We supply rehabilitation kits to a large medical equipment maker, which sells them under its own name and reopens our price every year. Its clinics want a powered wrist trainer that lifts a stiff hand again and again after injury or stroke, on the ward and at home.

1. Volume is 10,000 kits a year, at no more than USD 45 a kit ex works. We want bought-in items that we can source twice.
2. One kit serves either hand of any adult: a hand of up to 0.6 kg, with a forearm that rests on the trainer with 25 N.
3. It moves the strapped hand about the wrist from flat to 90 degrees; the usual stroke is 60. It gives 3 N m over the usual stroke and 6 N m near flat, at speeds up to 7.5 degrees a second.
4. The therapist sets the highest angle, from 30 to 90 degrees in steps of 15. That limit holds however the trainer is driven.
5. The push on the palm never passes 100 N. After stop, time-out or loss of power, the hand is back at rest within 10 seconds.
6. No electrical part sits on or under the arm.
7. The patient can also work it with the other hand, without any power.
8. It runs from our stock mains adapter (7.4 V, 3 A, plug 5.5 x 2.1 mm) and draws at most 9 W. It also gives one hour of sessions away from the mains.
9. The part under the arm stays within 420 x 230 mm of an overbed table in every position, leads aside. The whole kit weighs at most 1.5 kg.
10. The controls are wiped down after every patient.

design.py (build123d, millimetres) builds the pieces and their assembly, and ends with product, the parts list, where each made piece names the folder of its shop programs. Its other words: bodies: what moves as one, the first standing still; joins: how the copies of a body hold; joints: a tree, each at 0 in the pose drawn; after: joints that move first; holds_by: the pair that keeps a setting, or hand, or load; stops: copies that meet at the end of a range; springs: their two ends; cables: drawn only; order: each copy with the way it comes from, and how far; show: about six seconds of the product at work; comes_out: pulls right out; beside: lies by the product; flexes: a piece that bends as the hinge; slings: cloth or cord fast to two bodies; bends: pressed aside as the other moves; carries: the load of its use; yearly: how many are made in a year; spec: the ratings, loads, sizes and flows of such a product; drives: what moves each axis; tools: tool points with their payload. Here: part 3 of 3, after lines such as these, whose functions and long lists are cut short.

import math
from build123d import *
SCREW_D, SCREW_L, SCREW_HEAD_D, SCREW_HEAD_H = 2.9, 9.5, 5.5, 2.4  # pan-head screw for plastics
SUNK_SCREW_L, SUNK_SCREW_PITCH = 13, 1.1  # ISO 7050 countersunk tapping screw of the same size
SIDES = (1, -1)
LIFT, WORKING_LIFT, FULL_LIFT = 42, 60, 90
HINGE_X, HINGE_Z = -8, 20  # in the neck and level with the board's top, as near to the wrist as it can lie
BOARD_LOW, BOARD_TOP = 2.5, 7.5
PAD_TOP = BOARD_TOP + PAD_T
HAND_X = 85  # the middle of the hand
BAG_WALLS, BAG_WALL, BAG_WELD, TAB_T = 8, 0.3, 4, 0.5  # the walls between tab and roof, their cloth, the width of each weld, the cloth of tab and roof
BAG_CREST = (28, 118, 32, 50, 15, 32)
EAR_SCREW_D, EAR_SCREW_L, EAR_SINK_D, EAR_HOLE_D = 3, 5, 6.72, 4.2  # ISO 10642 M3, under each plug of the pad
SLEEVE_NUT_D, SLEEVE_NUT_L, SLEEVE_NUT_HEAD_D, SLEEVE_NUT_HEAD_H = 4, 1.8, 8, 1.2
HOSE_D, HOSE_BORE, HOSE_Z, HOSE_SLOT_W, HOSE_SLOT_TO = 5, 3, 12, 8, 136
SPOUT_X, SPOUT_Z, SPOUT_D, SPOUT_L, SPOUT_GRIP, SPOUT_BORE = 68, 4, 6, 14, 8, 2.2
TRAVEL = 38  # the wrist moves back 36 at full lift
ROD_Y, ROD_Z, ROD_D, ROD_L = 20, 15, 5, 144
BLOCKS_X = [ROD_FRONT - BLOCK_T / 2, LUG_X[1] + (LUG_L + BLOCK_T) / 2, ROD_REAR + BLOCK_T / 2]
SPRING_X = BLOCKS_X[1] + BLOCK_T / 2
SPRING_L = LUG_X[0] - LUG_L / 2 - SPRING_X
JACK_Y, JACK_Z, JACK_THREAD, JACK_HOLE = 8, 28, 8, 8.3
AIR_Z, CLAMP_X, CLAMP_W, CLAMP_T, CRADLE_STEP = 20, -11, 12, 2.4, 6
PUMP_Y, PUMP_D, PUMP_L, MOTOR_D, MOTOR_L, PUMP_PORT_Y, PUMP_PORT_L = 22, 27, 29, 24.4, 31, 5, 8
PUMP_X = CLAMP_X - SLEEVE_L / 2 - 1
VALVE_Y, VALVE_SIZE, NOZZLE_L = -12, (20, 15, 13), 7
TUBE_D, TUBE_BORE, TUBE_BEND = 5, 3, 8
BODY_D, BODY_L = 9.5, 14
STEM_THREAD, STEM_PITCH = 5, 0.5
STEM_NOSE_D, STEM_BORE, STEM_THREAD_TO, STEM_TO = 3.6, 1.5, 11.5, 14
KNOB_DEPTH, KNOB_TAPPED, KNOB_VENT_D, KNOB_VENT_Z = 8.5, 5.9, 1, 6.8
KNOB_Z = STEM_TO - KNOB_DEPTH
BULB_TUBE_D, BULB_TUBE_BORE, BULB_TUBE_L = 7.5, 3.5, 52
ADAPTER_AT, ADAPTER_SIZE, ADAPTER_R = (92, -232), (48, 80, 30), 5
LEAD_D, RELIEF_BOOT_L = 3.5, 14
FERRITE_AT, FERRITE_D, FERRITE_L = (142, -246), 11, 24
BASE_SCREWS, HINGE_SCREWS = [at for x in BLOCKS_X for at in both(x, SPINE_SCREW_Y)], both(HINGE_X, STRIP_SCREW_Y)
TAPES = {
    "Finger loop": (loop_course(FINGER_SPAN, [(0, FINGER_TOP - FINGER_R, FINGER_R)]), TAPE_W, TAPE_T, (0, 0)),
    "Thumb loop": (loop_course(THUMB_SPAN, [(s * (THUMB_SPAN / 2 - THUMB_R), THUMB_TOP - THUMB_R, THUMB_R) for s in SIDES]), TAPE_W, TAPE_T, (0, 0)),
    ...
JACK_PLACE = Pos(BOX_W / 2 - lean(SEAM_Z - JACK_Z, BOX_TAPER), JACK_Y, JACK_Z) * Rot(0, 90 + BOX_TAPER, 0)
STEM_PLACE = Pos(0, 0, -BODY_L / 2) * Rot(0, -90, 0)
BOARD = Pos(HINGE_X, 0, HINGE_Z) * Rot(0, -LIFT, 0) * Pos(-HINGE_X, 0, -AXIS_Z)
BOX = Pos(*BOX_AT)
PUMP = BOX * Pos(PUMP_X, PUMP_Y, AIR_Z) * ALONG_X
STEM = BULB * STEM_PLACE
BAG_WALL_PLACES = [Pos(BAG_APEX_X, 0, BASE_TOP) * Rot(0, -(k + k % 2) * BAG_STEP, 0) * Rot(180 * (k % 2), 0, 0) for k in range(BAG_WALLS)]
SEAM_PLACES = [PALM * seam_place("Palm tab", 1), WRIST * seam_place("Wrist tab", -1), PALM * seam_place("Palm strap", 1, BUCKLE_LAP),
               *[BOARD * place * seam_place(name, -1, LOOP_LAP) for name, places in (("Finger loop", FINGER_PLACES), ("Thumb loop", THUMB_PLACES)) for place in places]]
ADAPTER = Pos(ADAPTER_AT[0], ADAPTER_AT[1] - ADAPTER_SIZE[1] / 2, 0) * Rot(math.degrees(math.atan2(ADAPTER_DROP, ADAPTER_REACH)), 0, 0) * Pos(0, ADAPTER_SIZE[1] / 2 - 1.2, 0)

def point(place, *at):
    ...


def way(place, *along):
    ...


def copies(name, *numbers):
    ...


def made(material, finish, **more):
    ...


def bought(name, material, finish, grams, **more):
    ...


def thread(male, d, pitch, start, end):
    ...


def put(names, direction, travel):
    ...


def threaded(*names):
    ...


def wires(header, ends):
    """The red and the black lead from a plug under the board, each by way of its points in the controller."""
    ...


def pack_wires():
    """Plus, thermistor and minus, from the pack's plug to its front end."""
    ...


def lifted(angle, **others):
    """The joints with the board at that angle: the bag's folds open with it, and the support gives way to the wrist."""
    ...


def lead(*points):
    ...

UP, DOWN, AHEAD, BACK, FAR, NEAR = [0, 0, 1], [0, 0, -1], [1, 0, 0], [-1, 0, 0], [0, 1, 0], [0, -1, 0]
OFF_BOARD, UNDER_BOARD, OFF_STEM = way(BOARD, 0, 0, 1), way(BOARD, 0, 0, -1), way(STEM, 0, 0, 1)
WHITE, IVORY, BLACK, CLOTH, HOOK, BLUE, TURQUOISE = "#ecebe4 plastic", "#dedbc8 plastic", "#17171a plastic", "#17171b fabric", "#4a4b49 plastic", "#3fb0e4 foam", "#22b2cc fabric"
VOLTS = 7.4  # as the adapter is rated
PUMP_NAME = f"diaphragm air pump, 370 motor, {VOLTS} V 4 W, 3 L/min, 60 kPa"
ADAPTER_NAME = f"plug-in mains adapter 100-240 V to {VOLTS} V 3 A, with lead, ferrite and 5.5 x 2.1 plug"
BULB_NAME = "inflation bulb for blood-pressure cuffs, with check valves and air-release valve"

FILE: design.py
TUBES = ["Pump tube", "Valve tube", "Sensor tube", "Outlet tube"]
LOOPS = copies("Finger loop", 1, 2, 3, 4) + copies("Thumb loop", 1, 2)
NARROW_SEAMS, WALLS = copies("Narrow seam", *range(1, len(SEAM_PLACES) + 1)), copies("Air bag wall", *range(1, BAG_WALLS + 1))
BUSHINGS = copies("Ball bushing", 1, 2, 3, 4)
BAG_LAYERS = ["Bag tab-1", *WALLS, "Bag roof-1"]
PLEATS = range(1, BAG_WALLS // 2)  # the rims between tab and roof; at one pressure the bag's folds share the board's angle equally
BAG_BODIES, FOLD_SHARE = ["base", *[f"pleat {k}" for k in PLEATS], "hand"], 2 / BAG_WALLS
BULB_UNIT = ["Valve body-1", "Bleed screw-1", "Outlet check valve-1", "Bulb-1", "Inlet check valve-1"]
MOTOR_END_X, VALVE_END_X, FLOOR = PUMP_X - MOTOR_L - 1.8, CLAMP_X - VALVE_SIZE[0] / 2 - 2.5, LEAD_D / 2 + 0.3
FERRITE_ENDS = [(FERRITE_AT[0], FERRITE_AT[1] + s * (FERRITE_L / 2 + 6), FERRITE_D / 2) for s in SIDES]

pieces = {
    "Base": made("ABS", IVORY), "Hand board": made("ABS", WHITE), "Forearm plate": made("ABS", WHITE), "Bag clamp": made("ABS", BLACK), "Spine": made("structural steel S355", "zinc steel"),
    "Hand pad": made("foam", BLUE), "Pad plug": made("foam", BLUE), "Air bag wall": made("fabric", "#1c1c22 fabric"), "Bag tab": made("fabric", CLOTH), "Bag roof": made("fabric", CLOTH),
    "Hinge pin": made("stainless steel 303", "stainless steel"), "Toggle": made("stainless steel 303", "stainless steel"),
    "Guide rod": made("hardened shaft steel", "chrome"), "Slide block": made("acetal (POM)", "white plastic"),
    "Support spring": made("stainless steel 304", "stainless steel"),
    "Cushion core": made("foam", "#e8e2c8 foam"), "Cushion cover": made("fabric", TURQUOISE), "Cushion bottom": made("fabric", TURQUOISE),
    **{name: made("fabric", HOOK if name.endswith("tab") else CLOTH) for name in TAPES},
    "Buckle": made("acetal (POM)", "#26262a plastic"), "Hose plug": made("acetal (POM)", WHITE),
    "Lower shell": made("ABS", WHITE), "Upper shell": made("ABS", WHITE), "Port panel": made("ABS", WHITE), "Pump clamp": made("ABS", WHITE),
    "Face panel": made("PC", "#26262a plastic"), "Display lens": made("PC", "#101014 clear"), "Light guide": made("PC", "#c4c6cc plastic"), "Light mask": made("ABS", BLACK),
    "Air socket": made("ABS", WHITE), "Manifold": made("PP", "#e4e4dc plastic"), "Pump sleeve": made("foam", "dark grey foam"),
    "Circuit board": made("FR4", "green plastic"), "Touch spring": made("spring steel", "nickel"),
}
for name, piece in pieces.items():
    piece["folder"] = name.lower().replace(" ", "_")
pieces.update({
    **{name: {"bought": "TAPPING 2.9x9.5"} for name in ("Shell screw", "Clamp screw", "Board screw", "Hinge screw")}, "Ear screw": {"bought": f"ISO10642 M{EAR_SCREW_D}x{EAR_SCREW_L}"},
    "Base screw": bought(f"countersunk tapping screw ISO 7050 ST{SCREW_D} x {SUNK_SCREW_L}", "steel", "zinc steel", 0.5,
                         threads=[thread(True, SCREW_D, -SUNK_SCREW_PITCH, (0, 0, (SCREW_D - SCREW_HEAD_D) / 2), (0, 0, -SUNK_SCREW_L))]),
    "Sleeve nut": bought("sleeve nut M3 with a low hexagon head", "steel", "nickel", 0.5, threads=[thread(False, EAR_SCREW_D, 0.5, (0, 0, SLEEVE_NUT_L), (0, 0, -SLEEVE_NUT_HEAD_H))]),
    "Bag spout": bought("weld-on elbow spout for 3 mm hose, flange 18", "TPU", BLACK, 0.5), "Relief valve": bought("weld-on air relief valve 20 kPa, flange 18", "TPU", "white plastic", 0.8),
    "Ball bushing": bought("linear ball bearing LM5UU, 5 x 10 x 15", "steel", "steel", 4),
    "Pad binding": bought("nylon binding tape 10 mm", "fabric", "#232326 fabric", 0.5),
    "E-clip": {"bought": "DIN6799 3.2"}, "Base foot": {"bought": "FOOT 12x5"}, "Controller foot": {"bought": "FOOT 10x3"}, "O-ring": {"bought": "ORING 4x1.5"},
    "DC jack": {"bought": "JACK 5.5x2.1"}, "Jack nut": {"bought": "ISO4035 M8x1"},
    "Narrow seam": bought("polyester sewing thread, 25 mm box stitch", "fabric", "black fabric", 0.02), "Wide seam": bought("polyester sewing thread, 75 mm box stitch", "fabric", "black fabric", 0.05),
    "Cushion seam": bought("polyester sewing thread, overlock stitch", "fabric", "#178fb0 fabric", 0.05),
    "Hose": bought("polyurethane air hose 5 x 3", "TPU", "black rubber", 20, tube=HOSE_D),
    **{name: bought("silicone tube 5 x 3", "silicone", "#e6e6e0 rubber", 0.6, tube=TUBE_D) for name in TUBES},
    "Bulb tube": bought("rubber tube 7.5 x 3.5", "rubber", "#0e0e10 rubber", 2, tube=BULB_TUBE_D),
    "Bulb": bought(BULB_NAME, "rubber", "#0e0e10 plastic", 24), "Outlet check valve": bought(BULB_NAME, "rubber", "black rubber", 0.1), "Inlet check valve": bought(BULB_NAME, "PP", BLACK, 0.4),
    "Valve body": bought(BULB_NAME, "brass", "chrome", 12, threads=[thread(True, STEM_THREAD, STEM_PITCH, point(STEM_PLACE, 0, 0, STEM_THREAD_TO), point(STEM_PLACE, 0, 0, BODY_D / 2))]),
    "Bleed screw": bought(BULB_NAME, "brass", "chrome", 7, threads=[thread(False, STEM_THREAD, STEM_PITCH, (0, 0, 0), (0, 0, KNOB_TAPPED))]),
    "Pump motor": bought(PUMP_NAME, "steel", "zinc steel", 46), "Pump head": bought(PUMP_NAME, "ABS", "#efecdc plastic", 17),
    "Vent valve": bought(f"solenoid vent valve, normally open, {VOLTS} V 1.5 W", "steel", "zinc steel", 15),
    "Pressure sensor": bought("gauge pressure sensor XGZP6859D, 0-50 kPa, 5 V", "PPS-GF40", BLACK, 0.4),
    "Header": bought("JST XH header B2B-XH-A, 3 A", "PA6", "white plastic", 0.2), "Lead plug": bought("JST XH plug XHP-2, 3 A", "PA6", "#efecdc plastic", 0.2),
    "Battery pack": bought(f"lithium-polymer battery pack 2S {VOLTS} V 700 mAh 3 A, with protection board and 10 k thermistor", "PVC", "#2a5fb0 plastic", 32),
    "Pack header": bought("JST XH header B3B-XH-A, 3 A", "PA6", "white plastic", 0.3), "Pack plug": bought("JST XH plug XHP-3, 3 A", "PA6", "#efecdc plastic", 0.3),
    "Adapter": bought(ADAPTER_NAME, "PC-ABS V0", "#2e2e30 plastic", 105), "Adapter blade": bought(ADAPTER_NAME, "brass", "nickel", 1.2),
    "Ferrite": bought(ADAPTER_NAME, "PVC", BLACK, 8), "DC plug": bought(ADAPTER_NAME, "PVC", BLACK, 5),
})

product = {
    "name": "Pneumatic wrist trainer",
    "yearly": 10000,
    "pieces": pieces,
    "bodies": {
        "base": ["Base-1"],
        "hand": ["Hand board-1", "Hand pad-1", *copies("Pad plug", 1, 2), *LOOPS, "Palm strap-1", "Palm pad-1", "Pad binding-1", "Palm tab-1", "Buckle-1", "Wrist strap-1", "Wrist tab-1", *NARROW_SEAMS,
                 *BAG_LAYERS[-2:], *copies("Ear screw", 1, 2), *copies("Sleeve nut", 1, 2)],
        **{BAG_BODIES[k]: WALLS[2 * k - 1:2 * k + 1] for k in PLEATS},
        "forearm": ["Forearm plate-1", *BUSHINGS, "Cushion bottom-1", "Cushion core-1", "Cushion cover-1", *copies("Cushion seam", 1, 2),
                    "Forearm strap-1", "Forearm top tab-1", "Forearm side tab-1", *copies("Wide seam", 1, 2)],
        "bleed screw": ["Bleed screw-1"],
    },
    "joins": [
        *[[foot_copy, "Base-1", "glue"] for foot_copy in copies("Base foot", *range(1, 7))],
        *[[lower, upper, "weld"] for lower, upper in zip(BAG_LAYERS, BAG_LAYERS[1:])], ["Bag spout-1", "Bag tab-1", "weld"], ["Relief valve-1", "Bag tab-1", "weld"],  # high-frequency welds of the TPU
        ["Hose-1", "Bag spout-1", "press"], ["Hose-1", "Hose plug-1", "press"],
        *[[name, "Hand board-1", "glue"] for name in ("Hand pad-1", "Pad plug-1", "Pad plug-2")],
        *[[name, "Hand board-1", "sew"] for name in LOOPS],  # each is sewn to itself, through its lap, round the bridge between its slots
        *[[seam, name, "sew"] for seam, name in zip(NARROW_SEAMS, ("Palm tab-1", "Wrist tab-1", "Palm strap-1", *LOOPS))],
        ["Buckle-1", "Palm strap-1", "sew"], ["Pad binding-1", "Palm pad-1", "sew"],  # the buckle's lower bar lies in the strap's sewn eye
        *[[name, "Forearm plate-1", "press"] for name in BUSHINGS],
        ["Forearm strap-1", "Forearm plate-1", "tie"], ["Wrist strap-1", "Hand board-1", "tie"],  # threaded through their slots and closed by their hook tabs, so that they come out for washing
        # a hook tab is sewn on at one end, and its other end hooks on the strap
        ["Palm pad-1", "Palm strap-1", "sew"], ["Palm tab-1", "Palm strap-1", "sew"], ["Wrist tab-1", "Wrist strap-1", "sew"],
        ["Wide seam-1", "Forearm top tab-1", "sew"], ["Wide seam-2", "Forearm side tab-1", "sew"],
        ["Forearm top tab-1", "Forearm strap-1", "sew"], ["Forearm side tab-1", "Forearm strap-1", "sew"],
        *[["Cushion cover-1", name, "sew"] for name in ("Cushion bottom-1", *copies("Cushion seam", 1, 2))], ["Cushion bottom-1", "Forearm plate-1", "glue"],
        *[[foot_copy, "Lower shell-1", "glue"] for foot_copy in copies("Controller foot", 1, 2, 3, 4)],
        ["Face panel-1", "Upper shell-1", "glue"], ["Display lens-1", "Face panel-1", "glue"], ["Light guide-1", "Face panel-1", "glue"], ["Light mask-1", "Light guide-1", "glue"],
        ["Air socket-1", "Port panel-1", "glue"],  # solvent cement, which seals the room behind the O-ring
        ["Hose plug-1", "O-ring-1", "press"],  # it is plugged in by hand and held by the ring's friction
        *[[name, "Circuit board-1", "solder"] for name in (*copies("Touch spring", 1, 2, 3, 4, 5), *copies("Header", 1, 2, 3), "Pack header-1", "Pressure sensor-1")],
        *[[f"Lead plug-{n}", f"Header-{n}", "press"] for n in (1, 2, 3)], ["Pack plug-1", "Pack header-1", "press"], ["DC plug-1", "DC jack-1", "press"],  # plugs, held by their contacts
        ["Pump sleeve-1", "Pump head-1", "glue"], ["Battery pack-1", "Lower shell-1", "glue"],  # the pack lies on stretch-release tape
        *[[f"{name}-1", "Manifold-1", "press"] for name in TUBES],
        *[[f"{name}-1", other, "press"] for name, other in zip(TUBES, ("Pump head-1", "Vent valve-1", "Pressure sensor-1", "Air socket-1"))],
        ["Bulb tube-1", "Valve body-1", "press"],
    ],
    "joints": [
        {"name": "wrist", "type": "hinge", "on": "base", "moves": "hand", "at": [HINGE_X, 0, HINGE_Z], "axis": NEAR, "range": [-LIFT, FULL_LIFT - LIFT],
         "after": {f"fold {k}": -LIFT * FOLD_SHARE for k in PLEATS}},  # the board lies flat only when the bag's folds have closed
        {"name": "support", "type": "slide", "on": "base", "moves": "forearm", "at": [BLOCKS_X[1], 0, ROD_Z], "axis": BACK, "range": [0, TRAVEL]},
        {"name": "bleed", "type": "screw", "on": "base", "moves": "bleed screw", "at": point(STEM, 0, 0, KNOB_Z), "axis": OFF_STEM, "pitch": STEM_PITCH, "range": [0, 11 * 360], "comes_out": True},
        *[{"name": f"fold {k}", "type": "hinge", "on": BAG_BODIES[k - 1], "moves": BAG_BODIES[k], "at": point(BAG_WALL_PLACES[2 * k], BAG_CREST[0] - BAG_WELD, 0, 0), "axis": NEAR,
           "range": [-LIFT * FOLD_SHARE, (FULL_LIFT - LIFT) * FOLD_SHARE], "flexes": WALLS[2 * k - 1], "holds_by": "load"} for k in PLEATS],  # the cloth of the bag
    ],
    "stops": [
        {"joint": "wrist", "at": -LIFT, "between": ["Hand board-1", "Base-1"]},
        *[{"joint": "support", "at": end, "between": ["Forearm plate-1", name]} for end, name in zip((0, TRAVEL), copies("Slide block", 2, 3))],
    ],
    # The tethers are the upper stop, for pump and bulb alike. Each has a fixed length, a sewn eye round a stirrup of the board and a toggle under the base.
    # The toggles are delivered in the slots with three ticks, 60 degrees; a therapist moves them, with the bag empty, to 30, 45, 75 or 90.
    # At the relief pressure a tether carries 45 N at 60 degrees and 105 N at 30; one alone holds the board, for its bar-tacked eyes bear about 300 N.
    # The largest hand's wrist sinks 2.5 at 45 degrees and 7 at 60, which the cushion gives. It sinks 13 at 75 and 20 at 90, so these two are run with the wrist strap open and the forearm strap slack.
    "slings": [*[[name, "base", "hand"] for name in copies("Tether", 1, 2)], *[list(fold) for fold in zip(WALLS[::2], BAG_BODIES, BAG_BODIES[1:])]],
    "bends": [[name, plate] for name in WALLS for plate in ("Base-1", "Hand board-1")],  # base and board press the empty bag flat
    "springs": [{"copy": f"Support spring-{n}", "from": ["base", [SPRING_X, s * ROD_Y, ROD_Z]], "to": ["forearm", [SPRING_X + SPRING_L, s * ROD_Y, ROD_Z]]} for n, s in zip((1, 2), SIDES)],
    # Torque is pressure times the volume that the bag takes per radian. 10 kPa give 4.0 N m flat, 2.3 at 45 degrees, 1.9 at 60 and 1.2 at 90, as the pouches round off.
    # The relief valve is welded into the bag, so it limits pump and bulb alike to 20 kPa: 7.9 N m flat (85 N at the palm), 3.8 at 60 degrees, 2.5 at 90.
    # The stroke to 60 degrees takes 0.29 L, 8 s at 2.1 L/min. The stretched wrist (about 1 N m a radian) and the hand's weight empty the bag in 7 s; its ten layers then lie 3.4 high in a gap of 9.
    # The palm's force returns through spine, slide blocks, rods and plate to the strapped forearm. At 85 N the spine bears 8.6 N m at the front block (Z = 47 mm3 at its holes):
    # 180 MPa against 355, and at most 220 at the middle block. A hardened rod sees 175 MPa at most, with the plate in the middle of its travel; a bushing bears 105 N of its static 206.
    # The slide's drag is then under 2 N, and its springs give 4.1 N at home and 10.6 N at the end of their travel.
    "drives": [{"joint": "wrist", "by": ["Bag tab-1", "Bag roof-1"], "rated": 3, "peak": 6, "speed": 7.5}],
    "tools": [{"on": "Hand board-1", "at": point(BOARD, HAND_X, 0, PAD_TOP + 12), "payload_kg": 0.6}],  # the board's tip reaches 182 from the hinge
    "carries": [{"on": ["Forearm plate-1"], "newtons": 25}],
    # Rails: 7.4 V 3 A from the adapter by its lead, the jack and header 1, through a 2 A fuse, or 6.4 to 8.4 V 3 A from the pack by its own header, each through a diode;
    # 5 V 0.1 A from the regulator on the board; 9.2 V 0.3 A from a step-up on the adapter's side, for the charger.
    # The charger gives the pack 0.27 A to 8.4 V and watches its thermistor; the pack has its own protection board. The four bars show its voltage. A charge lasts 1.5 h, four sessions.
    # Pump, 0.55 A (1.4 A at start): MOSFET Q1, header 2. Vent valve, 0.2 A: MOSFET Q2, header 3. Both have flyback diodes.
    # The pressure sensor (I2C) and the five touch keys sit on the board. Stop, time-out, the controller's watchdog or loss of power drops both MOSFETs, and the valve vents the bag.
    # The wrist unit has no wire: only the hose reaches it.
    "cables": [
        # each lead hangs in a loop, so that the top lifts far enough to pull its plug
        *wires("supply", [[((37 + s, 18, 20 + s), FAR), ((38 + s, 38 - s, 22), UP), ((39, 20, JACK_Z + 1 + s), NEAR), (point(JACK_PLACE, 0, s * 1.5, -13), AHEAD)] for s in (-1, 1)]),
        *pack_wires(),
        *wires("pump", [[((-50 + s, -8, 26), NEAR), ((-54 + s, -30, 16), DOWN), ((-56, -8, 8 - s), FAR), ((-56, PUMP_Y + s * 9 - 10, 9 - s), FAR), ((MOTOR_END_X, PUMP_Y + s * 9, AIR_Z - 1), UP)]
                        for s in (-1, 1)]),
        *wires("valve", [[((-43 + s, -20, 28), NEAR), ((-41 + s, -34, 18), DOWN), ((-38 + s, -22, 9), FAR), ((VALVE_END_X, VALVE_Y + s * 4, AIR_Z), AHEAD)] for s in (-1, 1)]),
        lead((point(BOX * JACK_PLACE, 0, 0, 32), AHEAD), ((56, -198, 18), [0.3, 1, -0.5]), ((100, -176, FLOOR), AHEAD), ((172, -182, FLOOR), [1, -0.5, 0]), ((194, -238, FLOOR), NEAR),
             ((178, -292, FLOOR), BACK), ((165, -238, FLOOR), FAR), ((153, -198, FLOOR), BACK), (FERRITE_ENDS[0], NEAR)),
        lead((FERRITE_ENDS[1], NEAR), ((139, -306, FLOOR), [-0.3, -1, 0]), ((114, -328, FLOOR), BACK),
             (point(ADAPTER, 0, -ADAPTER_SIZE[1] / 2 - RELIEF_BOOT_L, ADAPTER_SIZE[2] / 2), way(ADAPTER, 0, 1, 0))),
    ],
    "order": [
        {"put": ["Base-1"]}, put(copies("Base foot", *range(1, 7)), DOWN, 10),

        {"group": "hand board", "steps": [
            {"put": ["Hand board-1"]}, put(["Hand pad-1"], OFF_BOARD, 20), *threaded(*LOOPS, *NARROW_SEAMS[3:], "Wrist strap-1", "Wrist tab-1", "Narrow seam-2"),
            put(["Buckle-1"], OFF_BOARD, 20), *threaded("Palm strap-1", "Narrow seam-3", "Palm pad-1", "Pad binding-1", "Palm tab-1", "Narrow seam-1"),
            {"group": "bag", "steps": [  # it is welded and leak-tested on the bench
                {"put": ["Bag tab-1"]}, put(["Bag spout-1", "Relief valve-1"], DOWN, 10),
                *[step for k in range(0, BAG_WALLS, 2) for off in [way(BAG_WALL_PLACES[k], 0, 0, 1)]
                  for step in ({"group": f"pair {k}", "steps": [{"put": [WALLS[k]]}, put([WALLS[k + 1]], off, 25)]}, put([f"@pair {k}"], off, 30))],
                put(["Bag roof-1"], OFF_BOARD, 10)]},
            put(["@bag"], UNDER_BOARD, 30), put(copies("Sleeve nut", 1, 2), UNDER_BOARD, 4), put(copies("Ear screw", 1, 2), OFF_BOARD, 10), put(copies("Pad plug", 1, 2), OFF_BOARD, 10),
            put(["Bag clamp-1"], BACK, 25), put(["Hinge pin-1"], NEAR, 80), put(copies("E-clip", 1, 2), BACK, 5)]},
        put(["@hand board"], UP, 60), put(copies("Hinge screw", 1, 2), DOWN, 15),
        {"group": "support", "steps": [  # built on the upturned plate, where each spring lies open and is held short with 2 N while its rod goes through; the rear lugs then keep the middle block
            {"put": ["Forearm plate-1"]}, put(BUSHINGS[:2], AHEAD, 25), put(BUSHINGS[2:], BACK, 70), put(["Slide block-2"], DOWN, 15), put(copies("Support spring", 1, 2), DOWN, 15),
            put(copies("Guide rod", 1, 2), BACK, 155), put(["Slide block-1"], AHEAD, 10), put(["Slide block-3"], BACK, 12),
            {"group": "cushion", "steps": [{"put": ["Cushion cover-1"]}, *threaded(*copies("Cushion seam", 1, 2)), put(["Cushion core-1"], DOWN, 25), put(["Cushion bottom-1"], DOWN, 10)]}, put(["@cushion"], UP, 20),
            *threaded("Forearm strap-1", "Forearm top tab-1", "Forearm side tab-1", "Wide seam-1", "Wide seam-2")]},
        {"put": ["@support"], "path": [[0, 0, 8], [-200, 0, 0]]}, put(["Spine-1"], DOWN, 10), put(copies("Base screw", *range(1, len(BASE_SCREWS) + 1)), DOWN, 15),
        put(copies("Toggle", 1, 2), DOWN, 10), *threaded(*copies("Tether", 1, 2), "Hose-1"), put(["Hose plug-1"], FAR, 15),
        {"group": "controller", "steps": [
            {"put": ["Lower shell-1"]}, put(["Battery pack-1"], UP, 50), put(["DC jack-1"], way(JACK_PLACE, 0, 0, 1), 20), put(["Jack nut-1"], way(JACK_PLACE, 0, 0, -1), 12),
            {"group": "pump", "steps": [{"put": ["Pump motor-1", "Pump head-1"]}, put(["Pump sleeve-1"], BACK, 60)]}, put(["@pump"], UP, 50), put(["Vent valve-1"], UP, 50),
            put(["Pump clamp-1"], UP, 50), put(copies("Clamp screw", 1, 2, 3), UP, 40),
            {"group": "port", "steps": [{"put": ["Port panel-1"]}, put(["O-ring-1"], FAR, 12), put(["Air socket-1"], FAR, 12)]}, put(["@port"], UP, 30),
            put(["Manifold-1"], UP, 40),
            *threaded(*[f"{name}-1" for name in TUBES]),  # each is bent by hand and pushed on its barbs
            {"group": "top", "steps": [
                {"put": ["Upper shell-1"]}, put(["Face panel-1"], UP, 10), put(["Display lens-1"], UP, 10), put(["Light guide-1"], DOWN, 25), put(["Light mask-1"], DOWN, 25),
                {"group": "board", "steps": [{"put": ["Circuit board-1"]}, put(copies("Touch spring", 1, 2, 3, 4, 5), UP, 10), put(["Pressure sensor-1", *copies("Header", 1, 2, 3), "Pack header-1"], DOWN, 10)]},
                put(["@board"], DOWN, 25), put(copies("Board screw", 1, 2, 3, 4), DOWN, 15), put([*copies("Lead plug", 1, 2, 3), "Pack plug-1"], DOWN, 12)]},
            put(["@top"], UP, 30), put(copies("Shell screw", 1, 2, 3, 4), DOWN, 60), put(copies("Controller foot", 1, 2, 3, 4), DOWN, 10)]},
        put(["@controller"], FAR, 15), put(["DC plug-1"], way(JACK_PLACE, 0, 0, 1), 15), put(["Adapter-1", *copies("Adapter blade", 1, 2), "Ferrite-1"], UP, 60),
        put(BULB_UNIT, UP, 50), put(["Bulb tube-1"], BACK, 15),
    ],
    "beside": [*BULB_UNIT, "Bulb tube-1"],
    "show": [
        {"move": lifted(WORKING_LIFT), "seconds": 1.2},
        {"move": lifted(0), "seconds": 2.2},
        {"move": lifted(WORKING_LIFT), "seconds": 2.2},
        {"move": lifted(LIFT, support=0, bleed=360), "seconds": 0.8},
    ],
    "spec": {
        "grams": 1000,
        "volts": VOLTS, "watts": 9,
        "flows": [{"of": "air", "bar": 0.2, "in": point(PUMP, 0, -PUMP_PORT_Y, PUMP_L + 2), "out": [SPOUT_X + 2, 0, SPOUT_Z], "bore": 1.5}],
        # the bag is proved at twice its relief pressure, which puts 1.5 N on each mm of weld; a stiff wrist returns the torque of the relief pressure through the palm
        "loads": [{"in": "Air bag wall-1", "bar": 0.4}, {"on": "Hand board-1", "newtons": 85, "way": UNDER_BOARD, "at": point(BOARD, HAND_X, 0, BOARD_TOP)}],
    },
}
